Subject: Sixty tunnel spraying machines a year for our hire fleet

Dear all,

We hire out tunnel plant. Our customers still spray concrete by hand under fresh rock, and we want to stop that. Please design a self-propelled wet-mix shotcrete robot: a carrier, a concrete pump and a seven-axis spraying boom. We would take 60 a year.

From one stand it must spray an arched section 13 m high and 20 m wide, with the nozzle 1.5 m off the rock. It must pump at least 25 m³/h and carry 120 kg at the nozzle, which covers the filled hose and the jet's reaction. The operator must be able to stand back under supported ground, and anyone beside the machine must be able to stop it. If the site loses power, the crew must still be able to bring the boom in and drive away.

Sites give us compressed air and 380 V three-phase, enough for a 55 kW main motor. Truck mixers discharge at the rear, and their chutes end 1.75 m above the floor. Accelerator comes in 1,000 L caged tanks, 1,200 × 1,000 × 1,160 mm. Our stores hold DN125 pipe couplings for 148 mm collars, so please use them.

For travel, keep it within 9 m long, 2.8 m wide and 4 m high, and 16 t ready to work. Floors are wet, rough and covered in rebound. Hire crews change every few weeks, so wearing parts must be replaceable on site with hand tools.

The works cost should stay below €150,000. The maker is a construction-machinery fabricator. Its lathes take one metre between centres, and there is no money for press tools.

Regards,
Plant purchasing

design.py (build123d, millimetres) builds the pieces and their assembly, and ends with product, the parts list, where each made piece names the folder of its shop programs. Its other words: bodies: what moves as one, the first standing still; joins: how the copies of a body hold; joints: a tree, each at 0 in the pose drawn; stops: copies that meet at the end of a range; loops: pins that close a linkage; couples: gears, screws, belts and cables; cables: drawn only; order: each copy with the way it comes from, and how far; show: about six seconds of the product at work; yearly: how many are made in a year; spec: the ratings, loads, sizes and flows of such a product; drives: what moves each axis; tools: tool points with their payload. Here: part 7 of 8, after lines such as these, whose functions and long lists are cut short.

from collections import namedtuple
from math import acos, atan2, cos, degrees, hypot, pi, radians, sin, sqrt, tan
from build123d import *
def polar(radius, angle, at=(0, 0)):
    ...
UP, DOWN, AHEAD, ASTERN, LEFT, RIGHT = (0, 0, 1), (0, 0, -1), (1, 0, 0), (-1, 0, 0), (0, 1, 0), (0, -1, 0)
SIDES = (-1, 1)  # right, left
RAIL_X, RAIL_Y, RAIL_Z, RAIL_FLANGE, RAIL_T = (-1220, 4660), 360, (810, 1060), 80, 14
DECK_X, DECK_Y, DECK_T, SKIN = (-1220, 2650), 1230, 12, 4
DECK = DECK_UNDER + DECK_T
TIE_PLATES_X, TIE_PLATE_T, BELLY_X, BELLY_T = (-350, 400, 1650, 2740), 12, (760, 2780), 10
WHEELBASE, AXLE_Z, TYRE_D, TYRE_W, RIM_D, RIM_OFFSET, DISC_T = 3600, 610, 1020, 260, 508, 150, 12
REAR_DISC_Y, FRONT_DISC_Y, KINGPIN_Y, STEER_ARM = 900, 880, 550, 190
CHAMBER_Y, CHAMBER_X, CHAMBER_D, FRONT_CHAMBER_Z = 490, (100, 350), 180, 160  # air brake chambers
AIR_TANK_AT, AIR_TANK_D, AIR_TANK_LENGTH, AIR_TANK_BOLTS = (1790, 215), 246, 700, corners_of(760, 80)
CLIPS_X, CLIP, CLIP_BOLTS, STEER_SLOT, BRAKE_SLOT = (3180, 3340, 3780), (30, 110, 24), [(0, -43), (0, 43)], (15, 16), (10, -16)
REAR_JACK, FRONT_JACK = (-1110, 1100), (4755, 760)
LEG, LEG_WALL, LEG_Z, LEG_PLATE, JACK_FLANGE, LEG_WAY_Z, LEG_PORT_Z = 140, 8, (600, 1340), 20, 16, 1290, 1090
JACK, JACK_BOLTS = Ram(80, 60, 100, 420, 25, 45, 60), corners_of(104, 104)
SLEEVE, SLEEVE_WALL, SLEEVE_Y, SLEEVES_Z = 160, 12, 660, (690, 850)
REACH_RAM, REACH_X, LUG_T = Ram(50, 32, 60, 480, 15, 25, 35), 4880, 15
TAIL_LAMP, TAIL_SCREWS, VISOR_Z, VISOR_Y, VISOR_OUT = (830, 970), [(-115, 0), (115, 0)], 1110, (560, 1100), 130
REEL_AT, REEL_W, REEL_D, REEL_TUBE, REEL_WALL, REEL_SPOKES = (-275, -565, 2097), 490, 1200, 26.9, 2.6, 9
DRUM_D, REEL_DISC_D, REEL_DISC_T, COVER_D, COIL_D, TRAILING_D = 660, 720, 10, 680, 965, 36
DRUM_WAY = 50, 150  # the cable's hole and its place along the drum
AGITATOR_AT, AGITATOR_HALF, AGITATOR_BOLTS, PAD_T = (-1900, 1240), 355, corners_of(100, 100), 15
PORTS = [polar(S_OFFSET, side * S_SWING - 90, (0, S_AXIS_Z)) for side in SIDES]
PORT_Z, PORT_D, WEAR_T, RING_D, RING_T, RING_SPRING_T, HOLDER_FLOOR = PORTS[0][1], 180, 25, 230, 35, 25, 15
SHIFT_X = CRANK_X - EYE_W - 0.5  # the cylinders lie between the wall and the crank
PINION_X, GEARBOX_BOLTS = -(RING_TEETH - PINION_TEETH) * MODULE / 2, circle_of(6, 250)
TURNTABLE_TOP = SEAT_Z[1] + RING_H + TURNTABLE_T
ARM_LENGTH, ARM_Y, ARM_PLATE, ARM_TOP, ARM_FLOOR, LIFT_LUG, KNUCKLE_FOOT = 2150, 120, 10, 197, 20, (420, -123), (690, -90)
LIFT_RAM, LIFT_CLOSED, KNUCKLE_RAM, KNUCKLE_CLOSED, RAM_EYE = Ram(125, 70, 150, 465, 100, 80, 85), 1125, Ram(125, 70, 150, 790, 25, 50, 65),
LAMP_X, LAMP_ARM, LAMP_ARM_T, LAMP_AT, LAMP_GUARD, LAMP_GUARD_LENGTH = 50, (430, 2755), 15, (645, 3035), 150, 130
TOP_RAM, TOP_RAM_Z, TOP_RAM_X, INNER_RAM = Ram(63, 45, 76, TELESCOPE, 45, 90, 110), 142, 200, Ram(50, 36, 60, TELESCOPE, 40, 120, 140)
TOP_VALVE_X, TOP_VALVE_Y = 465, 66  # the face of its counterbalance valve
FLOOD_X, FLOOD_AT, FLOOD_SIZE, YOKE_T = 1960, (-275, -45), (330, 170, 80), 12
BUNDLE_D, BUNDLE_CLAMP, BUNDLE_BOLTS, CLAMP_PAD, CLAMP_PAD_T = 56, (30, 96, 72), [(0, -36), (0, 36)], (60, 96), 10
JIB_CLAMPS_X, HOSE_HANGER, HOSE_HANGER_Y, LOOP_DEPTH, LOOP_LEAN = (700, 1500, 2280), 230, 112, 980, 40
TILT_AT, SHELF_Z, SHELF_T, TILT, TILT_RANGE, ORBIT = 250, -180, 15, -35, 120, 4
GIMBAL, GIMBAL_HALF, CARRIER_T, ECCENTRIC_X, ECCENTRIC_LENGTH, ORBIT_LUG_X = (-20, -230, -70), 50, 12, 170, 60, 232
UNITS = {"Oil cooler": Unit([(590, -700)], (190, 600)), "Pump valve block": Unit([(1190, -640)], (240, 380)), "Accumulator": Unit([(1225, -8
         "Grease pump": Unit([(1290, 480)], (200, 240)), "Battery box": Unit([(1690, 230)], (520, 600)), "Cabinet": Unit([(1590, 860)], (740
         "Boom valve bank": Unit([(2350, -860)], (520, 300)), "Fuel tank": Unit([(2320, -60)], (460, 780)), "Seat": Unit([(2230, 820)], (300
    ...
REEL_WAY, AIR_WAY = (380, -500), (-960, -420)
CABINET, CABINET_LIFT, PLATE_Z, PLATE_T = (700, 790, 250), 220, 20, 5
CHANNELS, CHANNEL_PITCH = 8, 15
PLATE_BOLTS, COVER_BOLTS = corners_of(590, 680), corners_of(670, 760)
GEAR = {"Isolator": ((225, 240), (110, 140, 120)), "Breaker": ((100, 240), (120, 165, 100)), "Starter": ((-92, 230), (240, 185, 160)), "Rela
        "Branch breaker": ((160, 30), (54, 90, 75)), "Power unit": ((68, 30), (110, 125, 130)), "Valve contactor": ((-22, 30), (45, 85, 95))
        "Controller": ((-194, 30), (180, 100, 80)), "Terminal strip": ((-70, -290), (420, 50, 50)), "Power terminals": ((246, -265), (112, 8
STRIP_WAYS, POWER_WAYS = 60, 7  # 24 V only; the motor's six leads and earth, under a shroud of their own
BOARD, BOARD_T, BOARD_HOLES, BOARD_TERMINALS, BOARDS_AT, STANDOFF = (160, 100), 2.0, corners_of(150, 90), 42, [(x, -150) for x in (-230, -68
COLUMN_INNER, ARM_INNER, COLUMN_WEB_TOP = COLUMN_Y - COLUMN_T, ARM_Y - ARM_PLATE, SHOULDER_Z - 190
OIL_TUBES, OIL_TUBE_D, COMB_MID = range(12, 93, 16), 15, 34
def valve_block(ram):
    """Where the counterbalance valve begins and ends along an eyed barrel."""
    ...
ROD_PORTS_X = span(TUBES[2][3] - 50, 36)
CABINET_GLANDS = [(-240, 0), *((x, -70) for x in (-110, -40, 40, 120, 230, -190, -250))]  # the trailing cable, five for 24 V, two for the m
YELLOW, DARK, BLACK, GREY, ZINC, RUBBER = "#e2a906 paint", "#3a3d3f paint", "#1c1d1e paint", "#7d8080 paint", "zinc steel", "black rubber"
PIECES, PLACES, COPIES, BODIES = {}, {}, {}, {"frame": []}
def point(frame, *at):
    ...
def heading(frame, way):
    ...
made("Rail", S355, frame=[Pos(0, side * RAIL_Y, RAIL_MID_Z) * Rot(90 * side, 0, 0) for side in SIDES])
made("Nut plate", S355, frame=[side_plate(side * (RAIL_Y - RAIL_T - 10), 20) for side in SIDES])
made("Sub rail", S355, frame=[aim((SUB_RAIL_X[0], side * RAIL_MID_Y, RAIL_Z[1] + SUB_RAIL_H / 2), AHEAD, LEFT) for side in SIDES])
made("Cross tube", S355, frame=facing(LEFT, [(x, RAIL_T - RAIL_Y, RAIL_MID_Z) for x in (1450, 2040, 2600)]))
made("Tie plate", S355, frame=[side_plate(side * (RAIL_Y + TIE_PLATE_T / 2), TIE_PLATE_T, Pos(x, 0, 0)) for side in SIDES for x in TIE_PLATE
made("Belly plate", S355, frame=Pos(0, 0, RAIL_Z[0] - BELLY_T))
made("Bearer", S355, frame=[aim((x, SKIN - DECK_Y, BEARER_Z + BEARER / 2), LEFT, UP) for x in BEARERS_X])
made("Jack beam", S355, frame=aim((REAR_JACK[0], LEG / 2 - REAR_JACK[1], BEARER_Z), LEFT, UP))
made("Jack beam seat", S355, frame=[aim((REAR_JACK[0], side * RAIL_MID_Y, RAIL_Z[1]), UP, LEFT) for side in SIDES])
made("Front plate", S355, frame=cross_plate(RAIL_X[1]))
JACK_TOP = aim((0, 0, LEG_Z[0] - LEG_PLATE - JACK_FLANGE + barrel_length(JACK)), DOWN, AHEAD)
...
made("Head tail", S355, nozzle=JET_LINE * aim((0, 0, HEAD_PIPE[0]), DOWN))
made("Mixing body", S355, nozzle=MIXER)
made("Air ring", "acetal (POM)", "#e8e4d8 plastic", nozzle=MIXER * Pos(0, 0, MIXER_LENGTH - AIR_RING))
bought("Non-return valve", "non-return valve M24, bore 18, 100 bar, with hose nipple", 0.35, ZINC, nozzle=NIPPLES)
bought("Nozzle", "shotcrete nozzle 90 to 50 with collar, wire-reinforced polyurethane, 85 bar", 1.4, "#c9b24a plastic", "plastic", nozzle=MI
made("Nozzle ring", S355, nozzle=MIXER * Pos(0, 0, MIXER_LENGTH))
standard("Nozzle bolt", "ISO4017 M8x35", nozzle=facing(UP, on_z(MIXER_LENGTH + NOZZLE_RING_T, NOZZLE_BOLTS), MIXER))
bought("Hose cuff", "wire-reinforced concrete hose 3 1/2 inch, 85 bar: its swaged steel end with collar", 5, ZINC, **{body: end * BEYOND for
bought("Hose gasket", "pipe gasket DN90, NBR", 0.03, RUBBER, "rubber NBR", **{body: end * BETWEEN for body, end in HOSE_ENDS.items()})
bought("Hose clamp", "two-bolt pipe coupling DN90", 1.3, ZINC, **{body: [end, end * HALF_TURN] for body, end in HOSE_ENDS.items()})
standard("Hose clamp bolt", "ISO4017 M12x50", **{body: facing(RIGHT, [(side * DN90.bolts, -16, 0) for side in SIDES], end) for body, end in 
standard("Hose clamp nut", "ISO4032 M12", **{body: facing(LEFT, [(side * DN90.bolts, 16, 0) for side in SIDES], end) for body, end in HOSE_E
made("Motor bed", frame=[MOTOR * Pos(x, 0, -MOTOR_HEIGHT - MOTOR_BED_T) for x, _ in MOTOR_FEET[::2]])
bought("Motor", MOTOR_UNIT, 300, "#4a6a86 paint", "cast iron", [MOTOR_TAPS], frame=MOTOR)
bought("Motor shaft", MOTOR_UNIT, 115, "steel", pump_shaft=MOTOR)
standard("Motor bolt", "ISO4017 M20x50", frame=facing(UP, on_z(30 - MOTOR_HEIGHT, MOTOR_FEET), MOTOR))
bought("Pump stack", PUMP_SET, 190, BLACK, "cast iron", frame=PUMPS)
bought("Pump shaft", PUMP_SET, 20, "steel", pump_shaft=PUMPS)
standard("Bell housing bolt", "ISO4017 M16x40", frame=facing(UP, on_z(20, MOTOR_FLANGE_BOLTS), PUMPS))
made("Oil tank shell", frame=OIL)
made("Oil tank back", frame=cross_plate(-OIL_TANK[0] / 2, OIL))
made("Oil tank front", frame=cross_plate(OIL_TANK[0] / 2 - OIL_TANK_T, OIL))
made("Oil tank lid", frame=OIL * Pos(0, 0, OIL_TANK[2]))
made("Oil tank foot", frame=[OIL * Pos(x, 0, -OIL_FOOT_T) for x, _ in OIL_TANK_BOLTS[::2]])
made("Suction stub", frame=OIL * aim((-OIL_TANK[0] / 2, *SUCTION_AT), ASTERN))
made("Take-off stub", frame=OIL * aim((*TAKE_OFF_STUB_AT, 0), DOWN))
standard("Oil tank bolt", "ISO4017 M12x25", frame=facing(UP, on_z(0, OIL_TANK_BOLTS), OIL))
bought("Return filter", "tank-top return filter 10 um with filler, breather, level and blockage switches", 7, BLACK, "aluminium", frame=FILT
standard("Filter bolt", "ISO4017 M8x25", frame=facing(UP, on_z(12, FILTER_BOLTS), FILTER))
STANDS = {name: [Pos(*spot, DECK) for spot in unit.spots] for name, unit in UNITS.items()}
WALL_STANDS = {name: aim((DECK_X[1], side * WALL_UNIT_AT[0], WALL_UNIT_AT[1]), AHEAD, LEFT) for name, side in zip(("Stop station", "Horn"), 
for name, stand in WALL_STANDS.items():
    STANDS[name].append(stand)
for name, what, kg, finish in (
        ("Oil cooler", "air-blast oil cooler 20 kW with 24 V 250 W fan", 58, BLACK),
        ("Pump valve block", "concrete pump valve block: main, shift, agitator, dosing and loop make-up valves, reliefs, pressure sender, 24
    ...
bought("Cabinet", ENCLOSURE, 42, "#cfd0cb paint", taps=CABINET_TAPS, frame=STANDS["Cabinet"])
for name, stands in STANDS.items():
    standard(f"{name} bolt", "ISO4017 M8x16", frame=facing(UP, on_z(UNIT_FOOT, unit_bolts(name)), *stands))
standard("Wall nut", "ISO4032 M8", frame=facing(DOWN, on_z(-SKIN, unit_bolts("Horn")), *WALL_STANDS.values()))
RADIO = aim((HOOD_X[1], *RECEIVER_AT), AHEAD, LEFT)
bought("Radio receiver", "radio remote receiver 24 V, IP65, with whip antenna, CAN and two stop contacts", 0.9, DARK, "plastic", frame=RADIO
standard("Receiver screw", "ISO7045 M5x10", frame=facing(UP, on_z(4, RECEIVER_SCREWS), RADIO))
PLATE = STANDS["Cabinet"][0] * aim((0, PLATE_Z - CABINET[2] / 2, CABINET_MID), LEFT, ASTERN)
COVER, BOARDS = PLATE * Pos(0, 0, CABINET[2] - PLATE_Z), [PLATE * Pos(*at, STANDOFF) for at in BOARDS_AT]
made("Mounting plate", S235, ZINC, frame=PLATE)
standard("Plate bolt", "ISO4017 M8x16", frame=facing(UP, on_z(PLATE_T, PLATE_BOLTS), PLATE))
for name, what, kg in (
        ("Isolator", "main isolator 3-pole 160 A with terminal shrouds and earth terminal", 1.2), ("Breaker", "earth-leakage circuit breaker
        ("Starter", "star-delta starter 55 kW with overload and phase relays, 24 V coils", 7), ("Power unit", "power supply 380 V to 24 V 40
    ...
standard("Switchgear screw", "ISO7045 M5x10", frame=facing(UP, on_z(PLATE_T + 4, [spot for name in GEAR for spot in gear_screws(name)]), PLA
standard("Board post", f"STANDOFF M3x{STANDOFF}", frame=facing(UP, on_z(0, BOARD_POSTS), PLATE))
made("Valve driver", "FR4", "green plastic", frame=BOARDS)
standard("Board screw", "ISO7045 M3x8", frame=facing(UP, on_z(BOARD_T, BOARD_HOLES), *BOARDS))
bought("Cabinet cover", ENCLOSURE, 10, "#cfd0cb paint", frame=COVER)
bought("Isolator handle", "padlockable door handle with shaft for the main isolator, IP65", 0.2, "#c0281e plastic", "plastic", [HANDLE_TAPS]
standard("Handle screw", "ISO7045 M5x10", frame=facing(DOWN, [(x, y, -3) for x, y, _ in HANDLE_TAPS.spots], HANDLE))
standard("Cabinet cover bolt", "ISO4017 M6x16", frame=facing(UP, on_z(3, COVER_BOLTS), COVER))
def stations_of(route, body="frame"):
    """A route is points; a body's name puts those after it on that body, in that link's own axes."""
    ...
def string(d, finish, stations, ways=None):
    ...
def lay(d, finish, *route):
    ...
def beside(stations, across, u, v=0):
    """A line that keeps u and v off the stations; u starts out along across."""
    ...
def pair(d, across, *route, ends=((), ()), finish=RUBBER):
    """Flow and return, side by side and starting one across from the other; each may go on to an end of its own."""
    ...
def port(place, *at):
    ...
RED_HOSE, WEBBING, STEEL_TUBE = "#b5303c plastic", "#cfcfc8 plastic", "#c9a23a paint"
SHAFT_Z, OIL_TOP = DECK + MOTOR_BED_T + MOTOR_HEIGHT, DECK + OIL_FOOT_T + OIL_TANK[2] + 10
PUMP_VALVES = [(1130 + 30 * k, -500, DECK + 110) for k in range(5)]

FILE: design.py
for start, side in zip(PUMP_VALVES[3:], SIDES):
    lay(32, RUBBER, start, (1200 + 30 * side, -400, DECK + 100), (1200 + 30 * side, -335, DECK - 40), (1190 + 30 * side, -235, 1250), (1100, side * 115, 1180), (1060, side * 115, PORT_Z + 60))
# The rod sides are joined, so that the piston that pushes draws the other one back
lay(32, RUBBER, *((80, side * y, PORT_Z + z) for side in SIDES for y, z in ((115, 60), (85, 135))[::-side]))
# Their bypass valves even out the loop's oil at each stroke's end, and this line fills or bleeds it
lay(15, RUBBER, (1280, -500, DECK + 60), (1260, -420, DECK + 60), (1235, -290, DECK + 10), (1225, -250, 1300), (1100, -225, 1150), (360, -200, 1120), (170, -150, 1120), (140, PORTS[0][0], PORT_Z + 60))
for k, (start, sag) in enumerate(zip(PUMP_VALVES, (1100, 1030, 960))):  # the agitator's flow, return and drain
    y = -398 - 24 * k
    lay(22, RUBBER, start, (1170 + 24 * k, -410, DECK + 50), (1170 + 24 * k, -372, DECK - 60), (1060, y, 1140), (800, y, 1130), (-950, y, 1130), (-1200, y - 40, sag + 10), (-1430, -520, sag), (-1660, -560, sag + 40),
        (-1800, -590 + 30 * k, AGITATOR_AT[1] - 55 - 20 * k), (*polar(50, -30 - 20 * k, (AGITATOR_AT[0], 0))[:1], -590 + 30 * k, polar(50, -30 - 20 * k, AGITATOR_AT)[1]))
# Each shift line feeds the head of one cylinder and, across, the rod side of the other
for side, (body, line), (far_body, far) in zip(SIDES, SHIFT_LINES.items(), reversed(SHIFT_LINES.items())):
    lay(20, RUBBER, (1080, -540 + 20 * side, DECK + 60), (1030, -480 + 20 * side, DECK + 50), (1080, -340 + 14 * side, DECK + 70), (1160, -305 + 14 * side, DECK + 10), (1160, -260 + 14 * side, 1300), (1100, -190 + 20 * side, 1215), (700, 30 * side, 1200),
        (100, 225 + 15 * side, 1210), (-520, 225 + 15 * side, 1210), (-900, 30 * side, 1135), (-1200, 30 * side, 1135), (-1400, 220 * side, 1230), body, port(line, 0, 70, 60), port(line, 0, 30, 60))
    lay(20, RUBBER, body, port(line, 0, 30, 85), port(line, 0, 90, 95), "frame", (SHIFT_X + 170, 100 * side, 1310 + 12 * side), far_body, port(far, 0, 95, 223), port(far, 0, 30, 218))
pair(15, UP, (1080, -660, DECK + 70), (920, -560, DECK + 70), (760, -200, DECK + 40), (470, -10, DECK + 100), (200, 10, DECK + 170), (-150, 52, DECK + 190), (-600, 52, DECK + 190), (-780, 50, DECK + 190), (-820, 0, DECK + 190))

# Grease to the S-valve's two bushes
GREASE_LINE = (1210, 480, DECK + 100), (1185, 480, DECK + 115), (1185, 460, DECK + 420), (1150, 40, DECK + 660), (690, 20, DECK + 660), (540, -20, DECK + 130), (470, -20, DECK + 40), (40, -20, DECK + 25), (-45, 70, DECK + 25), (-55, 210, DECK + 22), (-150, 270, DECK + 20), (-470, 270, DECK + 20), (-590, 130, DECK + 22), (-720, -10, DECK + 25), (-1000, -5, DECK + 30), (-1260, 40, DECK + 30)
pair(8, UP, *GREASE_LINE, (-1500, 60, DECK + 10), ends=(
    [(-1515, 130, 1300), (-1530, 190, 1185), port(VALVE_NIPPLES[0], 0, 0, 80), port(VALVE_NIPPLES[0], 0, 0, 13)],
    [(-1560, 430, 1380), (-1680, 510, 1355), (-2280, 470, 1350), (-2395, 330, 1340), (-2425, 60, 1315), port(VALVE_NIPPLES[1], 0, 0, 40), port(VALVE_NIPPLES[1], 0, 0, 13)]))

# Oil from the valve bank to the jacks and outriggers
BANK_Y = UNITS["Boom valve bank"].spots[0][1] + 100
for k, side in enumerate(SIDES):
    body, z, lane = list(BEAMS)[k], SLEEVES_Z[k], 30 * side
    rear, front = (REAR_JACK[0], side * REAR_JACK[1]), (FRONT_JACK[0], side * FRONT_JACK[1])
    loop = [(front[0] + x, front[1] + side * y, z) for x, y, z in ((10, 10, 1325), (50, 15, LEG_WAY_Z + 2), (85, 15, LEG_WAY_Z), (165, 40, 1275), (225, 70, 1190), (165, 35, 1105), (85, 0, LEG_PORT_Z), (JACK.outside / 2, 0, LEG_PORT_Z))]
    down = [(2150 + 18 * k, BANK_Y, DECK + 60), (2140 + 18 * k, -670, DECK + 70), (2140 + 18 * k, -590, DECK - 30), (2140 + 18 * k, -500, 1230)]
    pair(15, UP, *down, (2050, -475 + 20 * k, 1095 - 32 * k), (1700, -470 + 20 * k, 1090 - 32 * k), (-800, -480 + 20 * k, 1090 - 32 * k), (-860, -490 + 20 * k, 1200), (-850, -490 + 50 * k + 80 * side, 1300),
         (-880, side * 800, 1300), (-920, rear[1] - 70 * side, LEG_WAY_Z),
         ends=[[(rear[0] + x, rear[1] + 15 * way, z) for x, z in ((120, LEG_WAY_Z), (85, LEG_WAY_Z), (50, LEG_WAY_Z), (0, LEG_WAY_Z - 70), (0, JACK_TOP.position.Z))] for way in SIDES])
    pair(15, UP, (2400 + 40 * k, BANK_Y, DECK + 200), (2440 + 40 * k, -660, DECK + 190), (2800, -640 + 30 * k, DECK + 20), (4300, -560 + 30 * k, 1330), (4690, -480 + 30 * k, 1340), (4720, side * 420, 1420),
         body, (4700, side * 700, 1470), (4850, side * 860, 1490), (4930, side * 880, 1420), (4800, side * 780, 1450), (*front, 1380), ends=([(*front, JACK_TOP.position.Z)], loop))
    pair(15, UP, (2480 + 30 * k, BANK_Y, DECK + 120), (2520 + 30 * k, -690, DECK + 110), (2800, -700 + 25 * k, DECK - 30), (4300, -640 + 25 * k, 1290), (4700, -400 + 25 * k, 1290), (4930, lane, 1100), (4965, side * 60, z + 110),
         ends=[[(4960, side * (y - 25), z + 15), (REACH_X + 30, side * y, z)] for y in (130, 580)])

# Oil from the valve bank to the reel
pair(15, UP, (2200, BANK_Y, DECK + 100), (2190, -650, DECK + 100), (2170, -540, DECK), (2150, -500, 1220), (2000, -495, 1150), (560, -495, 1150), (*REEL_WAY, 1270), (*REEL_WAY, DECK + 60), (330, -500, DECK + 330),
     (100, -513, REEL_AT[2] - 150), (REEL_AT[0] + 215, -513, REEL_AT[2] - 137))

# Brake air: compressor > tank > pedal > all four service chambers; tank > parking valve > the rear spring chambers
TANK_END, TANK_MID = AIR_TANK_AT[0] + AIR_TANK_LENGTH / 2, RAIL_Z[0] - BELLY_T - AIR_TANK_D / 2
PEDAL, THROTTLE, CONSOLE = (STANDS[name][0] for name in ("Brake pedal", "Throttle pedal", "Drive console"))


def off_the_deck(lane):
    """From the driver's floor down in front of the left locker, and back beside the rail."""
    return (2680, 560 + lane, DECK + 10), (2700, 550 + lane, 1240), (2720, 420 + lane, 960), (2620, 400 + lane, 780)


def clipped(clips, slot, lane, way=1):
    """A hose's points through clips, at one end of their slot."""
    d, y = slot
    return [port(clip, way * x, y + lane * (d + 1) / 2, CLIP[2] / 2) for clip in clips for x in (-40, 0, 40)]


def to_front_chamber(side):
    """Up into the rail's channel, along it, and out to the kingpin just behind the axle, where the tyre never comes."""
    y, z = side * (KINGPIN_Y - 65), AXLE_Z + 115
    return [(2937, side * 256, 803), (2958, side * 284, 846), (3040, side * 325, 895), *clipped(CLIPS[side][:2], BRAKE_SLOT, 1, side), (3460, side * 275, 880), (3490, side * 250, 810),
            (3495, side * 310, 765), (3530, side * 395, 765), f"{SIDE_NAMES[side]}_knuckle", (WHEELBASE - 8, y - side * 40, z), (WHEELBASE, y, z)]


def to_rear_chambers(x):
    return [[(700, 400, 760), (700, -400, 760), (x + 130, -CHAMBER_Y + 40, 770), (x, -CHAMBER_Y, AXLE_Z + CHAMBER_D / 2)], [(x + 130, CHAMBER_Y - 20, 770), (x, CHAMBER_Y, AXLE_Z + CHAMBER_D / 2)]]


lay(14, RUBBER, (3760, 238, 1100), (3680, 245, 1100), (3020, 250, 1090), (2830, 180, 1050), (2730, 70, 900), (2640, 20, 835), (2560, 0, 825), (2525, 10, 765),
    (2380, AIR_TANK_AT[1] - 30, TANK_MID), (TANK_END, AIR_TANK_AT[1], TANK_MID))
pair(10, UP, port(PEDAL, 50, 15, 25), *off_the_deck(90), (2350, 280, TANK_MID), (TANK_END, AIR_TANK_AT[1] + 40, TANK_MID))
lay(10, RUBBER, port(CONSOLE, 95, 40, 30), (2460, 585, DECK + 25), (2620, 585, DECK + 25), *off_the_deck(15), (2350, 250, TANK_MID + 40), (TANK_END, AIR_TANK_AT[1], TANK_MID + 40))
pair(10, UP, port(CONSOLE, 95, 40, 55), (2460, 585, DECK + 50), (2620, 585, DECK + 50), *off_the_deck(35), (2400, 435, 770), (850, 435, 770), ends=to_rear_chambers(CHAMBER_X[1] - 60))
pair(10, UP, port(PEDAL, 50, -15, 25), *off_the_deck(62), (2400, 465, 770), (850, 465, 770), ends=to_rear_chambers(CHAMBER_X[0] + 60))
pair(10, UP, port(PEDAL, 50, 0, 55), (2710, 640, DECK + 20), (2750, 600, 1200), (2830, 430, 900),
     ends=[[(2870, 340, 755), *clipped([CROSS_CLIP], BRAKE_SLOT, 1), (2868, -170, 765), (2918, -232, 760), *to_front_chamber(-1)],
           [(2885, 370, 750), (2922, 285, 755), *to_front_chamber(1)]])

# The diesel motor's fuel, and the oil of its steering pump
pair(12, UP, (2550, 240, DECK + 60), (2620, 300, DECK + 60), (2800, 560, DECK + 20), (3100, 650, DECK), (3700, 600, DECK - 30), (4030, 350, 1290), (4060, 250, 1280))
pair(15, UP, (2610, 840, DECK + 130), (2730, 820, DECK + 110), (3100, 700, DECK - 30), (3800, 620, DECK - 70), (4200, 350, 1250), (4250, 250, 1220))
# The steering hoses go under the left rail behind the spring, along inside it, and drop to the cylinder in a loop ahead of the axle
pair(15, UP, (2610, 800, DECK + 80), (2720, 770, DECK + 40), (2850, 470, 1020),
     ends=[[(2900 + 8 * lane, 410, 770), (2925 + 8 * lane, 310, 708), (2962 + 8 * lane, 238, 785), (2990 + 8 * lane, 245, 885), (3070, 295, 940 + 8 * lane), *clipped(CLIPS[1], STEER_SLOT, lane),
            (3930 + 8 * lane, 265, 880), (4010 + 8 * lane, 235, 760), "steering_barrel", (3960 + 8 * lane, y, AXLE_Z + 40), (3870, y, AXLE_Z + 28), (WHEELBASE + STEER_ARM + 30, y, AXLE_Z + 28)]
           for lane, y in zip(SIDES, (225, 50))])

# Oil up the boom, a pair for each drive: hoses loop round each pivot, with steel tubes along the main arm between them
COMB_Z, OVER_ARM = ARM_TOP + COMB_MID, heading(ARM, UP)


def down_to_bank(k, lane):
    """From under the slewing ring to the valve bank's section k."""
    x = 2205 + lane
    return (3050, lane, 1200), (2750, lane, 1180), (2400, lane, 1200), (x + 15, -250, 1305), (x, -500, 1305), (x, -590, DECK + 10), (2240 + 22 * k, -690, DECK + 50), (2250 + 24 * k, BANK_Y, DECK + 30)


for k, y in enumerate(OIL_TUBES):
    lane = y - sum(OIL_TUBES) / len(OIL_TUBES)
    pair(OIL_TUBE_D, OVER_ARM, "arm", (COMBS_X[0] - 60, y, COMB_Z), (200, y, COMB_Z), (-60, y, 265), "turret", (-250, y, 2800), (-110, lane, COLUMN_WEB_TOP - 160), (0, lane, 2450), (0, lane, 1700), (-10, lane, 1450),
         "frame", *down_to_bank(k, lane))
    pair(OIL_TUBE_D, OVER_ARM, "arm", (COMBS_X[0] - 60, y, COMB_Z), (COMBS_X[-1] + 40, y, COMB_Z), finish=STEEL_TUBE)
KNUCKLE_LOOPS = [["arm", (COMBS_X[-1] + 40, y, COMB_Z), (COMBS_X[-1] + 110, y, COMB_Z), (1800 + 24 * k, y + 20, 420), (1940 + 24 * k, y + 10, 330)] for k, y in enumerate(OIL_TUBES)]

KNUCKLE_VALVE = [port(PLACES["Knuckle barrel"][0], x, y, z) for x, y, z in ((10, -92, 990), (-75, -62, 880), (-90, 0, 770), (-90, 0, valve_block(KNUCKLE_RAM)[1]))]
pair(OIL_TUBE_D, OVER_ARM, *KNUCKLE_LOOPS[0], (1930, 20, 150), (1935, 20, 20), (1880, 60, -30), "knuckle_barrel", *KNUCKLE_VALVE)
pair(OIL_TUBE_D, OVER_ARM, *KNUCKLE_LOOPS[1], "jib", (20, 80, 190), (200, 125, 165), (410, 140, 150), *((TOP_VALVE_X, TOP_VALVE_Y + y, TOP_RAM_Z) for y in (37, 0)))


def hose_loop(first, second):
    """The bundle from one tube's clamp to the next, 2,600 long for the 2,320 between them at full stroke. It leans to the left, clear of the boom rest."""
    a, b = (Vector(point(CLAMP_SEATS[body][-1], 0, 0, BUNDLE_AXIS)) for body in (first, second))
    along, out = Vector(heading(JIB, AHEAD)), Vector(heading(JIB, (0, *polar(LOOP_DEPTH, LOOP_LEAN - 90))))
    half = [(170, 0.1), (250, 0.5), (400, 0.9)]
    return [*((first, a + along * x + out * f) for x, f in half), (second, (a + b) / 2 + out), *((second, b - along * x + out * f) for x, f in half[::-1])]


def through_clamps(body):
    return [(body, Vector(point(seat, x, 0, BUNDLE_AXIS))) for seat in CLAMP_SEATS[body] for x in (-55, 0, 55)]


BUNDLE_AXIS = CLAMP_PAD_T + BUNDLE_CLAMP[2] / 2
BUNDLE = [*through_clamps("jib"), *hose_loop("jib", "middle"), *through_clamps("middle"), *hose_loop("middle", "inner"), *through_clamps("inner")]


def roll_loop(lane):
    """Slack for half a turn of the head either way."""
    return (3005, 210 + lane, 50), (2980, 250 + lane, 290), (2800, 280 + lane, 340), (2720, 320 + lane, 130), (2860, 300 + lane, -100), "roll", (60, 200 + lane, SHELF_Z - 95 - lane)


TO_HEAD = ([(3000, 170, -50), (2975, 140, -190), (2885, 50, -210), (sum(ROD_PORTS_X) / 2, 0, -150)],
           [(3010, 195, 70), (2995, 168, 185), (2985, 60, 243), (2978, -65, 243), (2978, -122, 208), (2978, -135, 173)],
           [*roll_loop(0), (400, 220, SHELF_Z - 45), (490, 0, SHELF_Z - 35), (480, -260, SHELF_Z - 40), *(port(ROLL.inverse() * TILT_DRIVE, x, -137, 38) for x in (270, 215))],
           [*roll_loop(34), (380, 220, SHELF_Z - 185), "head", (440, -60, -60), (450, -220, -70), (ORBIT_LUG_X + CARRIER_T + 125, *GIMBAL[1:])])
for k, (loop, end) in enumerate(zip(KNUCKLE_LOOPS[2:], TO_HEAD)):  # inner cylinder, roll, tilt and orbit
    lead, tail = stations_of([*loop, "jib", (100, 175, 150 - 32 * k), (450, 150, 50 - 26 * k)]), stations_of(end, "inner")
    for side, x in zip(SIDES, ROD_PORTS_X):
        gap, rod = side * (OIL_TUBE_D + 1) / 2, stations_of([(x, 0, -90), (x, 0, -60), (x, 0, -INNER_RAM.rod / 2)], "inner") * (k == 0)
        string(OIL_TUBE_D, RUBBER, beside(lead, OVER_ARM, gap) + beside(BUNDLE, LEFT, *polar((BUNDLE_D - OIL_TUBE_D) / 2, 90 * k + 22.5 * side)) + beside(tail, LEFT, gap) + rod)
LIFT_BARREL = PLACES["Lift barrel"][0]
pair(OIL_TUBE_D, AHEAD, *down_to_bank(6, 20)[::-1], "turret", (40, 20, 1450), (45, 20, 1700), (45, 0, 2500), (110, 0, COLUMN_WEB_TOP - 160), (180, 0, 2630),
     ends=[["lift_barrel", *(port(LIFT_BARREL, x, 8 * side, valve_block(LIFT_RAM)[1] + z) for x, z in ((-185, 190), (-100, 80), (-90, 0)))] for side in SIDES])
pair(OIL_TUBE_D, AHEAD, *down_to_bank(7, -20)[::-1], "turret", (-45, 20, 1450), (-45, 20, 1700), (-50, 0, 2520), (-110, 0, COLUMN_WEB_TOP - 205), (-250, 0, 2480), (PINION_X, 0, TURNTABLE_TOP + 470))

# Supply rails
#   380 V 3-phase, 105 A: trailing cable > slip ring > straight onto the isolator > earth-leakage breaker > star-delta starter, all in 35 mm2
#       starter > six 25 mm2 leads of 61 A > shrouded power terminals > two motor cables > both ends of the 55 kW motor's three windings
#       earth-leakage breaker > 6 A branch breaker > power unit
#   24 V, 600 A while cranking: batteries > the diesel's starter and alternator > its block > batteries, in two leads of 50 mm2
#   24 V, 40 A: power unit, backed by the batteries and the alternator > fuses on the terminal strip, which carries no mains
#       drive console > headlamps 2.5 A, tail lamps, horn 2 A, reversing alarm 0.5 A; brake pedal's switch > stop lamps; the transmitter's cradle 0.5 A
#   24 V through the valve contactor, 20 A: three valve driver boards, 8 coils of 0.8 A each
#       board 1 and 2 > boom valve bank (slew, lift, knuckle, two telescopes, roll, tilt, orbit; jacks, outriggers and reel by hand lever)
#       board 3 > pump valve block (pistons, S-valve and agitator both ways, dosing) and air valve
#       the accumulator's dump valve is held shut from the same rail, and opens at a stop
#   The boom's brakes are hydraulic: the slew brake and the counterbalance valves close when the oil pressure falls
#   Controller's switching outputs: the starter, and through the relay block vibrator 4 A, cooler fan 10 A, grease pump 2.5 A, lamps 8 A
#   Controller inputs: two stroke switches, four roll and tilt limits, oil level, filter blockage, oil pressure, radio receiver (CAN),
#       and the local panel's start, stop, selector and pump switches; without the radio, the boom is moved by the levers on its valves
#   Earth: the trailing cable's fourth core > isolator's earth terminal > power terminals > motor, and earth bar > mounting plate, cabinet cover and deck
#   The four stop stations, the grate switch and the radio's stop contacts lie in series on both channels of the safety relay, which the local panel resets;
#       set to local, its key selector switches the radio off and bridges its contacts. The relay drops the starter, the valve contactor,
#       the diesel's fuel solenoid (1 A) and the parking valve's solenoid (0.5 A): both motors stop and the spring brakes go on
GLANDS = [point(STANDS["Cabinet"][0], x, y, 0)[:2] for x, y in CABINET_GLANDS]
FLOOR_OF_CABINET = DECK + CABINET_LIFT


def terminal(name, x, end):
    """A point on the top (1) or bottom (-1) row of a piece of switchgear."""
    (u, v), (_, height, depth) = GEAR[name]
    return port(PLATE, u + x, v + end * height / 2, PLATE_T + 0.45 * depth)


def strip_way(n):
    """How far a way of the 24 V strip lies from its middle."""
    return GEAR["Terminal strip"][1][0] * ((n + 0.5) / STRIP_WAYS - 0.5)


def power_way(n):
    return GEAR["Power terminals"][1][0] * ((n + 0.5) / POWER_WAYS - 0.5)


def through_gland(gland, x=0, y=0):
    at = GLANDS[gland][0] + x, GLANDS[gland][1] + y
    return (*at, FLOOR_OF_CABINET + 10), (*at, FLOOR_OF_CABINET - 45), (at[0], 720, DECK + 70)


def from_cabinet(gland, x=0, y=0):
    return terminal("Terminal strip", -CABINET_GLANDS[gland][0] - x - GEAR["Terminal strip"][0][0], -1), *through_gland(gland, x, y)


lay(TRAILING_D, RUBBER, "reel", (-600, -700, 1760), "frame", (-900, -700, 1600), (-1090, -700, 1490), (-1250, -660, 1370), (-1290, -540, 1100), (-1260, -500, 640), (-1250, -470, 500), (-1150, -400, 530))
lay(TRAILING_D, RUBBER, "reel", *(port(REEL, -r, 0, REEL_DISC_T + DRUM_WAY[1]) for r in (DRUM_D / 2, 92)))
lay(TRAILING_D, RUBBER, (REEL_AT[0], -500, REEL_AT[2]), (REEL_AT[0], -420, REEL_AT[2]), (-200, -230, 1950), (200, -20, 1560), (470, 60, 1460), (600, 700, 1430), (760, 980, 1420), (1150, 1010, 1420), (1310, 990, 1425), (1350, 885, 1470),
    *through_gland(0)[1::-1], *(port(PLATE, *at) for at in ((255, -300, 110), (312, -150, 100), (300, 0, 60), (235, 110, 59))), terminal("Isolator", 0, -1))
for gland, x, way in ((6, power_way(0), [(1400, 660, DECK + 220), (1330, 640, 1900), (1170, 450, 1960), (1050, 410, 1950)]),
                      (7, power_way(3), [(1335, 660, DECK + 220), (1280, 620, 1860), (1200, 340, 1910), (1050, 290, 1950)])):
    lay(TRAILING_D, RUBBER, terminal("Power terminals", x, -1), *through_gland(gland), *way)
lay(20, RUBBER, *from_cabinet(5), (1820, 640, DECK + 200), (1820, 495, DECK + 220))
lay(18, RUBBER, *from_cabinet(4, 8), (1960, 600, DECK + 60), (1990, 300, DECK + 100), (2050, 100, DECK + 70), (2055, -500, DECK + 50), (2110, -660, DECK + 120), (2110, -770, DECK + 160), (2125, -800, DECK + 160))
lay(16, RUBBER, *from_cabinet(2, -8), (1430, 600, DECK + 40), (1410, 200, DECK + 40), (1380, -330, DECK + 40), (1350, -540, DECK + 100), (1300, -580, DECK + 120))
lay(7, RUBBER, *from_cabinet(2, 0, -12), (1445, 600, DECK + 60), (1400, 180, DECK + 65), (1350, -50, DECK + 60), (1285, -80, DECK + 60))
lay(8, RUBBER, *from_cabinet(2, 10), (1440, 640, DECK + 120), (1370, 500, DECK + 110))
lay(8, RUBBER, *from_cabinet(3, -10), (1480, 600, DECK + 400), (1560, -100, OIL_TOP + 100), (1690, -338, OIL_TOP + 70))
lay(10, RUBBER, *from_cabinet(3, 10), (1500, 640, DECK + 500), (1100, 0, DECK + 950), (760, -640, DECK + 720), (680, -700, DECK + 600))
lay(8, RUBBER, *from_cabinet(4, -10, 8), (1965, 640, DECK + 30), (1985, 290, DECK + 60), (2045, 330, DECK + 45), (2060, 560, DECK + 30), (2130, 612, DECK + 20), (2400, 620, DECK + 20), (2440, 1080, DECK + 40), (2522, 1130, DECK + 40))
lay(6, RUBBER, *from_cabinet(5, 8, -13), (1968, 645, DECK + 22), (1988, 290, DECK + 50), (2040, 325, DECK + 38), (2045, 600, DECK + 20), (2050, 1020, DECK + 20), (2170, 1035, DECK + 30), (2200, 1075, DECK + 35))
REAR_LOOM = [(1420, 620, DECK + 80), (1400, 150, DECK + 90), (1330, 100, DECK + 560), (1150, 40, DECK + 620), (700, 20, DECK + 620), (560, -30, DECK + 120), (470, -40, DECK + 70), (30, -10, DECK + 50),
             (-30, 70, DECK + 45), (-40, 215, DECK + 40), (-150, 285, DECK + 40), (-480, 285, DECK + 40), (-605, 140, DECK + 45), (-720, 5, DECK + 50), (-1000, 10, DECK + 60)]
for k, end in enumerate((
        [(-1040, 200, DECK + 30), (-1012, 600, DECK + 25), (-1012, 1060, DECK + 25), (-1045, 1135, DECK + 40), (-1092, 1140, DECK + 40)],
        [(-1300, 0, 1700), (-1270, -150, 2070), (-1540, -400, 2010), "grate", (-1620, -230, 2130), port(VIBRATOR, 220, -20, 70), port(VIBRATOR, 110, 0, 70)],
        [(-1260, 120, DECK + 80), port(GRATE_SWITCH, 0, 0, 150), port(GRATE_SWITCH, 0, 0, 55)],
        *([(-1260, 20 * side, DECK), (-1270, 70 * side, 1200), (-1200, 70 * side, 1135), (-1000, 70 * side, 1135), (-500, 100 * side, 1200), *(port(SWITCH_BAR, 0, side * PORTS[1][0], SWITCH_TIP + z) for z in (120, 70))] for side in SIDES),
        *([(-1250, 60 * side, DECK), (-1250, 440 * side, 1250), (-1190, 500 * side, 1190), (-1185, 600 * side, 1175), (-1170, side * TAIL_LAMP[0], TAIL_LAMP[1]), (DECK_X[0], side * TAIL_LAMP[0], TAIL_LAMP[1])] for side in SIDES))):
    lay(7, RUBBER, *from_cabinet(3, *polar(9, 51 * k)), *((x, y + 8 * (k % 2), z + 8 * (k // 2)) for x, y, z in REAR_LOOM), *end)
for k, (d, end) in enumerate((  # the right rear stop station, the reversing alarm and the local panel
        (7, [(-1130, -10, DECK + 40), (-1190, -130, DECK + 20), (-1185, -450, DECK + 12), (-1135, -880, DECK + 25), (-1130, -962, DECK + 40)]),
        (7, [(-1100, 150, DECK + 40), (-1130, 400, DECK + 35), (-1130, 520, DECK + 40)]),
        (10, [(-1055, 200, DECK + 45), (-1040, 600, DECK + 40), (-1100, 690, DECK + 50), (-1115, 755, DECK + 50)]))):
    lay(d, RUBBER, *from_cabinet(1, *polar(11, 30 + 60 * k)), *((x, y + 9 * (k - 1), z + 34) for x, y, z in REAR_LOOM), *end)
lay(7, RUBBER, *from_cabinet(2, 0, 10), *((x, y - 10, z) for x, y, z in REAR_LOOM[:7]), (380, -120, DECK + 230), (322, -180, DECK + 250))
LAMP_LOOM = [(1960, 620, DECK + 90), (2000, 250, DECK + 130), (2050, 0, DECK + 120), (2060, -440, DECK + 60), (2140, -540, DECK + 30), (2155, -500, 1320), (2160, -250, 1320), (2400, -70, 1200), (2770, -70, 1180), (3050, -60, 1200),
             "turret", (10, -55, 1450), (20, -62, 1700), (20, -62, 2500), (30, -60, COLUMN_WEB_TOP + 20)]
lay(7, RUBBER, *from_cabinet(5, 2, 14), *((x, y, z + 10) for x, y, z in LAMP_LOOM[:4]), (2120, -540, DECK + 45), (2160, -620, DECK - 10), (2240, -780, 1250), (2450, -1110, 1190),
    *(port(WALL_STANDS["Stop station"], 0, 0, z) for z in (-90, -40, 0)))
# The receiver's stop contacts go straight to the safety relay, on a lead of their own; its CAN lead goes to the controller
for side, (name, x) in zip(SIDES, (("Safety relay", -14), ("Controller", 80))):
    lane = GEAR[name][0][0] + x
    lay(7, RUBBER, terminal(name, x, -1), *(port(PLATE, *at) for at in ((lane, -60, 70), (lane + 40, -200, 85), (100 - 6 * side, -310, 80))), *through_gland(1, 6 * side, -9),
        (1600, 660 + 4 * side, DECK + 200), (1900, 600 + 4 * side, 1800), (1920, 450 + 4 * side, 2330), *(port(RADIO, 4 * side, 0, z) for z in (-60, -25, 0)))
for side in SIDES:
    lay(7, RUBBER, *from_cabinet(4, -10, -4 + 4 * side), *LAMP_LOOM, (-140, 50 * side, 2850), (-120, 200 * side, 2790), (0, 420 * side, 2800), (-90, LAMP_AT[0] * side, LAMP_AT[1] - 40), (LAMP_X - 55, LAMP_AT[0] * side, LAMP_AT[1]))
lay(8, RUBBER, *from_cabinet(4, 0, 8), *LAMP_LOOM, "arm", (-150, -50, 100), (20, -60, ARM_TOP), (200, -60, ARM_TOP + 25), (1750, -60, ARM_TOP + 25), (1950, -90, 330), "jib", (300, -130, 110), (600, -105, 10), (800, -95, 0), (FLOOD_X - 300, -95, 0),
    (FLOOD_X - 150, -170, -160), (FLOOD_X - FLOOD_SIZE[2] / 2, *FLOOD_AT))
for side, end in zip(SIDES, ([(2990, 200, 40), (2978, 210, 125), (2978, 150, 137)], [*roll_loop(-24), (300, 215, SHELF_Z - 65), *(port(ROLL.inverse() * TILT_DRIVE, x, -137, 38) for x in (-190, -150))])):  # limit switches
    lead = [*from_cabinet(4, 4 * side, -12), *LAMP_LOOM, "arm", (-150, -30 + 4 * side, 100), (20, -30 + 4 * side, ARM_TOP), *((x, -30 + 4 * side, ARM_TOP + 25) for x in (200, 1750)), (1950, 20, 380), "jib", (100, 160, 190), (450, 135, 80)]
    string(7, RUBBER, stations_of(lead) + beside(BUNDLE, LEFT, 4 * side) + stations_of(end, "inner"))
TO_ENGINE = (2660, 440, DECK + 50), (3000, 600, DECK + 30), (3700, 560, DECK), (3950, 330, 1300), (3980, 250, 1250)
for below in (0, 30):  # the batteries' plus to the starter, and their minus to the block, which stands on rubber
    lay(14, RUBBER, *((x, y, z - below) for x, y, z in ((1950, 200, DECK + 120), (2030, 280, DECK + 100), (2080, 400, DECK + 90), (2400, 410, DECK + 60), *TO_ENGINE)))
# The safety relay's lines to the parking valve and the fuel solenoid; key switch, gear selector and throttle to the diesel
STOP_LOOM = (1970, 630, DECK + 45), (1982, 300, DECK + 80), (2040, 310, DECK + 80)
lay(8, RUBBER, *from_cabinet(5, -14), *STOP_LOOM, (2090, 480, DECK + 70), port(CONSOLE, -95, 0, 70))
for k, start in enumerate(([*from_cabinet(5, -6, -13), *STOP_LOOM, (2100, 390, DECK + 75), (2400, 400, DECK + 75)], [port(CONSOLE, 95, -40, 90), (2460, 445, DECK + 85)], [port(THROTTLE, 0, -28, 45), (2580, 460, DECK + 70)]), 1):
    lay(8, RUBBER, *start, *((x, y, z + 4 + 9 * k) for x, y, z in TO_ENGINE))
# The console switches headlamps and horn; its light switch, its reversing contact and the pedal's switch reach the rear through the terminal strip
lay(8, RUBBER, *from_cabinet(5, -10, 11), *((x, y, z + 10) for x, y, z in STOP_LOOM), (2090, 490, DECK + 100), port(CONSOLE, -95, 0, 100))
lay(6, RUBBER, port(CONSOLE, 95, 30, 130), (2440, 590, DECK + 110), port(PEDAL, -20, -55, 45), port(PEDAL, 0, -28, 40))
lay(7, RUBBER, port(CONSOLE, 95, 40, 80), (2460, 585, DECK + 75), (2620, 585, DECK + 75), (2690, 700, DECK - 40), (2680, 1000, 1200), *(port(WALL_STANDS["Horn"], y, 0, 20) for y in (-80, -30)))
for side, lamp, way in zip(SIDES, FRONT_LAMPS, ([(4560, 370, 1240), (4640, 280, 1225), (4640, -220, 1225), (4615, -320, 1200)], [(4500, 410, 1190)])):
    lay(7, RUBBER, port(CONSOLE, 95, -40, 116 + 4 * side), (2460, 445, DECK + 110 + 4 * side), *((x, y, z + 46 + 4 * side) for x, y, z in TO_ENGINE[:3]), (4300, 450, 1300 + 4 * side), *way,
        *(port(lamp, x, 0, 0) for x in (-125, -90, -55)))

# Wiring on the mounting plate
PHASES = (-28, 0, 28)
for d, (first, x0, end0), (second, x1, end1), rise in (
        *((11, ("Isolator", x, 1), ("Breaker", -x, 1), 70) for x in PHASES), *((11, ("Breaker", x - 15, -1), ("Starter", 70 - x, -1), 70) for x in PHASES),
        (12, ("Breaker", 45, -1), ("Branch breaker", -10, 1), 50), (8, ("Branch breaker", 0, -1), ("Power unit", 40, -1), 60), (8, ("Power unit", -35, -1), ("Terminal strip", strip_way(45), 1), 70),
        (7, ("Valve contactor", 12, -1), ("Terminal strip", strip_way(40), 1), 80), (7, ("Valve contactor", -12, -1), ("Terminal strip", strip_way(36), 1), 80),
        (8, ("Safety relay", 6, -1), ("Terminal strip", strip_way(30), 1), 65), (5, ("Safety relay", 12, 1), ("Valve contactor", 0, 1), 60), (5, ("Safety relay", -12, 1), ("Starter", -70, -1), 70),
        (5, ("Controller", 20, 1), ("Starter", -90, -1), 70), (6, ("Controller", -50, 1), ("Relay block", 8, -1), 35), (10, ("Relay block", -15, -1), ("Terminal strip", strip_way(2), 1), 190),
        (6, ("Controller", 60, -1), ("Terminal strip", strip_way(21), 1), 80)):
    a, b = Vector(terminal(first, x0, end0)), Vector(terminal(second, x1, end1))
    out = Vector(LEFT) * (PLATE.position.Y + rise - max(a.Y, b.Y)) * (end0 != end1)
    lay(d, RUBBER, tuple(a), tuple(a + Vector(UP) * end0 * 22), *([tuple((a + b) / 2 + out)] if end0 != end1 else []), tuple(b + Vector(UP) * end1 * 22), tuple(b))
for n in range(6):  # the motor's leads keep to the mains side of the plate
    x, height = 15 * n - 35, 205 - 11 * n
    start, lane = GEAR["Starter"][0][0] + x, GEAR["Power terminals"][0][0] + power_way(n)
    lay(10, RUBBER, terminal("Starter", x, -1), *(port(PLATE, *at) for at in ((start, 112, 100), (start + 50, 108, height), (lane - 50, 100, height), (lane, -20, 140), (lane, -180, 42))),
        terminal("Power terminals", power_way(n), 1))
for k, board in enumerate(BOARDS):
    lay(7, RUBBER, terminal("Controller", 20 * k - 30, -1), port(PLATE, GEAR["Controller"][0][0] + 20 * k - 30, -55, 45), port(board, 0, 62, 35), port(board, 0, BOARD_TERMINALS, BOARD_T + 8))
    for n in range(CHANNELS + 1):  # the supply, then a pair of wires for each coil
        x = CHANNEL_PITCH * (n - CHANNELS / 2)
        lay(6, RUBBER, port(board, x, -BOARD_TERMINALS, BOARD_T + 6), port(board, x, -70, 14), terminal("Terminal strip", strip_way(4 + 19 * k + 2 * n), 1))
EARTH = "#9ab52a plastic"
lay(9, EARTH, terminal("Isolator", 46, -1), *(port(PLATE, *at) for at in ((280, 110, 30), (294, -20, 22), (294, -180, 30))), terminal("Power terminals", power_way(6), 1))
lay(9, EARTH, terminal("Power terminals", power_way(6), -1), *(port(PLATE, *at) for at in ((285, -345, 65), (160, -350, 70))), terminal("Terminal strip", strip_way(59), -1))
lay(9, EARTH, *from_cabinet(5, 12)[:3], (1860, 735, DECK + 70), (1935, 735, DECK + 40), port(PLACES["Cabinet bolt"][2], 0, 0, 5))
lay(6, EARTH, terminal("Terminal strip", strip_way(0), 1), port(PLATE, -290, -235, 60), port(PLATE, -295, -290, 150), port(COVER, -280, -330, 0))
lay(6, EARTH, terminal("Terminal strip", strip_way(1), -1), port(PLATE, -275, -345, 30), port(PLATE, *PLATE_BOLTS[0], PLATE_T + 5))


# ---------------------------------------------------------------- order of assembly


def own(copy, way):
    """A way such as "+z" in a copy's own axes, turned into the machine's."""
    if not isinstance(way, str):
        return list(way)
    name, number = copy.rsplit("-", 1)
    return heading(PLACES[name][int(number) - 1], [int(way[0] + "1") * (axis == way[1]) for axis in "xyz"])


def put(name, way, travel, *numbers, then=None):
    """Steps for all copies of a piece, or for those numbered; copies that come the same way share a step. then: the way on, round a corner."""
    steps = {}
    for number in numbers or range(1, len(PLACES[name]) + 1):
        copy = COPIES[name][number - 1]
        steps.setdefault((tuple(own(copy, way)), then and tuple(own(copy, then))), []).append(copy)
    return [{"put": names, **({"path": [[travel * c for c in first], [900 * c for c in second]]} if second else {"from": list(first), "travel": travel})}
            for (first, second), names in steps.items()]


def unit(way, travel, *parts):
    return {"put": list(parts), "from": own(parts[0], way), "travel": travel}


def group(name, steps, way=None, travel=None, path=None):
    """Built aside, then brought in as one."""
    return [{"group": name, "steps": steps}, {"put": ["@" + name], **({"path": path} if path else {"from": list(way), "travel": travel})}]


ORDER = [
    {"put": ["Rail-1"]},
    *put("Cross tube", LEFT, 80),
    *put("Box bearer", LEFT, 80),
    *put("Rail", LEFT, 80, 2),
    *put("Nut plate", ASTERN, 300),
    *put("Front plate", AHEAD, 20),
    *put("Outrigger sleeve", AHEAD, 20, 1),
    *put("Outrigger sleeve", AHEAD, 170, 2),
    *put("Sleeve lug", AHEAD, 20),
    *put("Lamp guard", AHEAD, 20, 3, 4),
    *put("Sub rail", UP, 20),
    *put("Tie plate", UP, 440),
    *put("Belly plate", DOWN, 20),
    *put("Jack beam seat", UP, 210),
    *put("Jack beam", UP, 110),
    *put("Bearer", UP, 20),
    *put("Leg", ASTERN, 130, 1, 2),
    *put("Leg cap", UP, 30, 1, 2),
    *put("Leg plate", DOWN, 20, 1, 2),
    *put("Pedestal base", UP, 20),
    *put("Pedestal drum", UP, 20),
    *put("Ring seat", UP, 20),
    *put("Slew stop", UP, 20),
    *put("Mudguard", DOWN, 430),
    *put("Hanger pad", DOWN, 20),
    *put("Spring hanger", DOWN, 20),
    *put("Shackle block", DOWN, 20),
    *put("Shackle bush", RIGHT, 90, 1, 3),
    *put("Shackle bush", LEFT, 90, 2, 4),
    *put("Rear deck", UP, 20),
    *put("Middle deck", UP, 30),
    *put("Front deck", UP, 30),
    *put("Motor bed", UP, 20),
    *put("Pipe saddle", UP, 20),
    *put("Rest post", UP, 20),
    *put("Rest cap", UP, 20),
    *put("Rest neck", UP, 20),
    *put("Saddle", UP, 20),
    *put("Rest guard", ASTERN, 20),
    *put("Rest hook", ASTERN, 20),
    *group("cable guide", [
        *put("Guide leg", UP, 20, 1),
        *put("Cable guide", UP, 50),
        *put("Guide bar", AHEAD, 110),
        *put("Guide leg", LEFT, 20, 2),
    ], way=UP, travel=20),
    *put("Short post", UP, 20),
    *put("Skirt", DOWN, 110),
    *put("Mullion", ASTERN, 500),
    *put("Door stop", DOWN, 460, *range(1, 7)),
    *put("Side panel", RIGHT, 20, 1),
    *put("Side panel", LEFT, 20, 2),
    *put("Small door", RIGHT, 20, 1),
    *put("Small door", LEFT, 20, 2),
    *group("right second leaf", [
        *put("Second leaf", UP, 20, 1),
        *put("Lap tab", AHEAD, 50, 1),
    ], way=RIGHT, travel=20),
    *group("left second leaf", [
        *put("Second leaf", UP, 20, 2),
        *put("Lap tab", AHEAD, 50, 2),
    ], way=LEFT, travel=20),
    *put("First leaf", RIGHT, 20, 1),
    *put("First leaf", LEFT, 20, 2),
    unit(RIGHT, 20, "Hinge frame-1", "Hinge leaf-1"),
    unit(RIGHT, 20, "Hinge frame-2", "Hinge leaf-2"),
    unit(RIGHT, 20, "Hinge frame-3", "Hinge leaf-3"),
    unit(RIGHT, 20, "Hinge frame-4", "Hinge leaf-4"),
    unit(RIGHT, 20, "Hinge frame-5", "Hinge leaf-5"),
    unit(RIGHT, 20, "Hinge frame-6", "Hinge leaf-6"),
    unit(LEFT, 20, "Hinge frame-7", "Hinge leaf-7"),
    unit(LEFT, 20, "Hinge frame-8", "Hinge leaf-8"),
    unit(LEFT, 20, "Hinge frame-9", "Hinge leaf-9"),
    unit(LEFT, 20, "Hinge frame-10", "Hinge leaf-10"),
    unit(LEFT, 20, "Hinge frame-11", "Hinge leaf-11"),
    unit(LEFT, 20, "Hinge frame-12", "Hinge leaf-12"),
    unit(LEFT, 30, "Latch dish-1", "Latch handle-1"),
    *put("Latch screw", "+z", 30, 1, 2),
    unit(LEFT, 30, "Latch dish-2", "Latch handle-2"),
    *put("Latch screw", "+z", 30, 3, 4),
    unit(RIGHT, 30, "Latch dish-3", "Latch handle-3"),
    *put("Latch screw", "+z", 30, 5, 6),
    unit(RIGHT, 30, "Latch dish-4", "Latch handle-4"),
    *put("Latch screw", "+z", 30, 7, 8),
    *put("Wheel arch", DOWN, 660),
    *put("Rear tray", DOWN, 620),
    *put("Front tray", DOWN, 620),
    *put("Rear wall", ASTERN, 20),
    *put("Step post", AHEAD, 70),
    *put("Front wall", DOWN, 820),
    *put("Rear bar", ASTERN, 70),
    *put("Visor", ASTERN, 20),
    *put("Visor cheek", ASTERN, 140),
    *put("Step beam", AHEAD, 20),
    *put("Long post", UP, 20),
    *put("Canopy", UP, 40),
    *put("Tail lamp", ASTERN, 20),
    *put("Tail lamp screw", "+z", 70),
    *put("Headlamp", AHEAD, 140),
    *put("Headlamp bolt", "+z", 35, then=AHEAD),
    unit(DOWN, 550, "Jack barrel-1", "Jack rod-1"),
    *put("Jack bolt", "+z", 50, *range(1, 5)),
    *group("foot 1", [
        *put("Foot", UP, 20, 1),
        *put("Foot socket", UP, 20, 1),
        *put("Foot rib", "+x", 70, 1, 2),
    ], way=DOWN, travel=90),
    *put("Foot bolt", "+z", 140, 1),
    *put("Foot nut", "+z", 30, 1),
    unit(DOWN, 550, "Jack barrel-2", "Jack rod-2"),
    *put("Jack bolt", "+z", 50, *range(5, 9)),
    *group("foot 2", [
        *put("Foot", UP, 20, 2),
        *put("Foot socket", UP, 20, 2),
        *put("Foot rib", "+x", 70, 3, 4),
    ], way=DOWN, travel=90),
    *put("Foot bolt", "+z", 140, 2),
    *put("Foot nut", "+z", 30, 2),
    *put("Hose clip", "+z", 100, *range(1, 6), then=DOWN),
    *put("Clip bolt", "+z", 100, *range(1, 11), then=DOWN),
    *group("diesel", [
        unit(UP, 20, "Engine-1", "Gearbox flange-1"),
        *put("Engine mount", DOWN, 60),
        *put("Mount nut", UP, 30, 1, 2, then=ASTERN),
        *put("Mount nut", UP, 30, 3, 4, then=AHEAD),
        *put("Engine bearer", DOWN, 20, 1, then=ASTERN),
        *put("Engine bearer", DOWN, 60, 2),
        *put("Mount bolt", "+z", 50),
        *put("Hose clip", DOWN, 20, 6, then=ASTERN),
        *put("Clip bolt", "+z", 40, 11, 12, then=ASTERN),
        *put("Take-off pump", ASTERN, 160),
        *put("Take-off bolt", "+z", 160),
    ], way=DOWN, travel=1100),
    *put("Engine bolt", "+z", 60),
    *({"put": COPIES["Engine nut"][2 * k:2 * k + 2], "path": [[0, 0, 25], [along, 0, 0], [0, -70 * side, 0], [0, 0, -900]]}
      for k, (along, side) in enumerate((along, side) for along in (170, -300) for side in SIDES)),
    *put("Bump stop", DOWN, 20),
    *put("Bump stop bolt", "+z", 120),
    *put("Air tank", DOWN, 20),
    *put("Air tank bolt", "+z", 270),
    *group("rear running gear", [
        unit(UP, 20, "Rear axle-1", "Rear hubs-1", "Axle pinion-1"),
        *put("Leaf spring", DOWN, 400, 1, 2),
        *put("Spring plate", DOWN, 20, 1, 2),
        *put("Axle bolt", "+z", 190, *range(1, 9)),
    ], way=DOWN, travel=150),
    *group("front running gear", [
        unit(UP, 20, "Front axle-1", "Right knuckle-1", "Left knuckle-1", "Front hub-1", "Front hub-2", "Track rod-1", "Steering barrel-1", "Steering rod-1"),
        *put("Leaf spring", DOWN, 240, 3, 4),
        *put("Spring plate", DOWN, 20, 3, 4),
        *put("Axle bolt", "+z", 190, *range(9, 17)),
        unit(RIGHT, 350, "Wheel-5", "Tyre-5"),
        unit(LEFT, 350, "Wheel-6", "Tyre-6"),
        *put("Front wheel bolt", "+z", 110),
    ], way=DOWN, travel=440),
    *put("Shackle", DOWN, 180),
    *put("Spring eye bolt", "+z", 125, then=DOWN),
    *put("Spring eye nut", "+z", 26, *range(9, 13), then=DOWN),
    *put("Spring eye nut", "+z", 26, *range(1, 9), then=DOWN),
    *put("Propeller shaft", DOWN, 150),
    *put("Shaft bolt", "+z", 35, 2, 7, then=RIGHT),
    *put("Shaft bolt", "+z", 35, 1, 8, then=LEFT),
    *put("Shaft bolt", "+z", 35, 3, 4, 5, 6, then=DOWN),
    unit(RIGHT, 420, "Wheel-1", "Tyre-1"),
    unit(LEFT, 420, "Wheel-3", "Tyre-3"),
    unit(RIGHT, 140, "Wheel-2", "Tyre-2"),
    unit(LEFT, 140, "Wheel-4", "Tyre-4"),
    *put("Rear wheel bolt", "+z", 180),
    *put("Beam pad", "-z", 15, then="+x"),
    *group("outrigger 1", [
        *put("Leg", UP, 20, 3),
        *put("Leg cap", UP, 20, 3),
        *put("Leg plate", DOWN, 20, 3),
        *put("Outrigger beam", LEFT, 20, 1),
        *put("Hose shield", ASTERN, 20, 1),
        *put("Leg lug", AHEAD, 20, 1, 2),
    ], way=RIGHT, travel=1350),
    unit(AHEAD, 80, "Reach barrel-1", "Reach rod-1"),
    unit(DOWN, 550, "Jack barrel-3", "Jack rod-3"),
    *put("Jack bolt", "+z", 50, *range(9, 13)),
    *group("foot 3", [
        *put("Foot", UP, 20, 3),
        *put("Foot socket", UP, 20, 3),
        *put("Foot rib", "+x", 70, 5, 6),
    ], way=DOWN, travel=90),
    *put("Foot bolt", "+z", 140, 3),
    *put("Foot nut", "+z", 30, 3),
    *group("outrigger 2", [
        *put("Leg", UP, 20, 4),
        *put("Leg cap", UP, 20, 4),
        *put("Leg plate", DOWN, 20, 4),
        *put("Outrigger beam", RIGHT, 20, 2),
        *put("Hose shield", ASTERN, 20, 2),
        *put("Leg lug", AHEAD, 20, 3, 4),
    ], way=LEFT, travel=1350),
    unit(AHEAD, 80, "Reach barrel-2", "Reach rod-2"),
    unit(DOWN, 550, "Jack barrel-4", "Jack rod-4"),
    *put("Jack bolt", "+z", 50, *range(13, 17)),
    *group("foot 4", [
        *put("Foot", UP, 20, 4),
        *put("Foot socket", UP, 20, 4),
        *put("Foot rib", "+x", 70, 7, 8),
    ], way=DOWN, travel=90),
    *put("Foot bolt", "+z", 140, 4),
    *put("Foot nut", "+z", 30, 4),
    *put("Reach bolt", "+z", 90),
    *put("Reach nut", "+z", 40),
    *group("concrete pump", [
        *group("hopper", [
            *put("Tub front", UP, 20),
            *put("Tube seat", AHEAD, 40, 1, 2),
            *put("Right tub side", ASTERN, 20),
            *put("Left tub side", ASTERN, 20),
            *put("Tub back", ASTERN, 20),
            *put("Outlet pad", ASTERN, 20),
            *put("Tub floor", UP, 600),
            *put("Tub frame", UP, 20),
            *put("Grate post", UP, 20),
            *put("Grate lug", UP, 20),
            *put("Hopper arm", AHEAD, 20),
            *put("Flare side", RIGHT, 60, 1),
            *put("Flare side", LEFT, 60, 2),
            *put("Cheek post", RIGHT, 60, 1),
            *put("Cheek post", LEFT, 60, 2),
            *put("Cheek hook", RIGHT, 20),
            *put("Grate stop", UP, 120),
            *put("Flare back", ASTERN, 80),
            *put("Splash wall", AHEAD, 130),
            *put("Side rim", RIGHT, 90, 1),
            *put("Side rim", LEFT, 90, 2),
            *put("Back rim", ASTERN, 20),
            *put("Drain seat", "-z", 20),
            *put("Agitator pad", "-z", 20),
            *put("S-boss", AHEAD, 20),
            *put("Shift post", AHEAD, 20),
            *put("Stay pad", RIGHT, 20),
            *put("Riser stay", RIGHT, 20),
        ], way=UP, travel=20),
        *put("Drain door", "-z", 20),
        *put("Drain spring", DOWN, 40),
        *put("Drain pivot bolt", "+z", 50),
        *put("Drain stop bolt", "+z", 40),
        *group("S-valve", [
            *put("S-tube", UP, 20),
            *put("S-arm", AHEAD, 40),
            *put("Ring holder", AHEAD, 20),
            *put("S-hub plate", AHEAD, 70, 1),
            *put("S-hub plate", AHEAD, 50, 2),
            *put("S-hub plate", AHEAD, 30, 3),
            *put("S-journal", ASTERN, 20),
            *put("Ring spring", AHEAD, 60),
            *put("Cutting ring", AHEAD, 30),
        ], path=[[22, 0, 0], [0, 0, 420], [-200, 0, 880]]),
        *group("wear plate", [
            *put("Wear plate", UP, 20),
            *put("Wear seal", "+z", 20),
        ], way=UP, travel=268),
        *put("Wear plate bolt", "+z", 60),
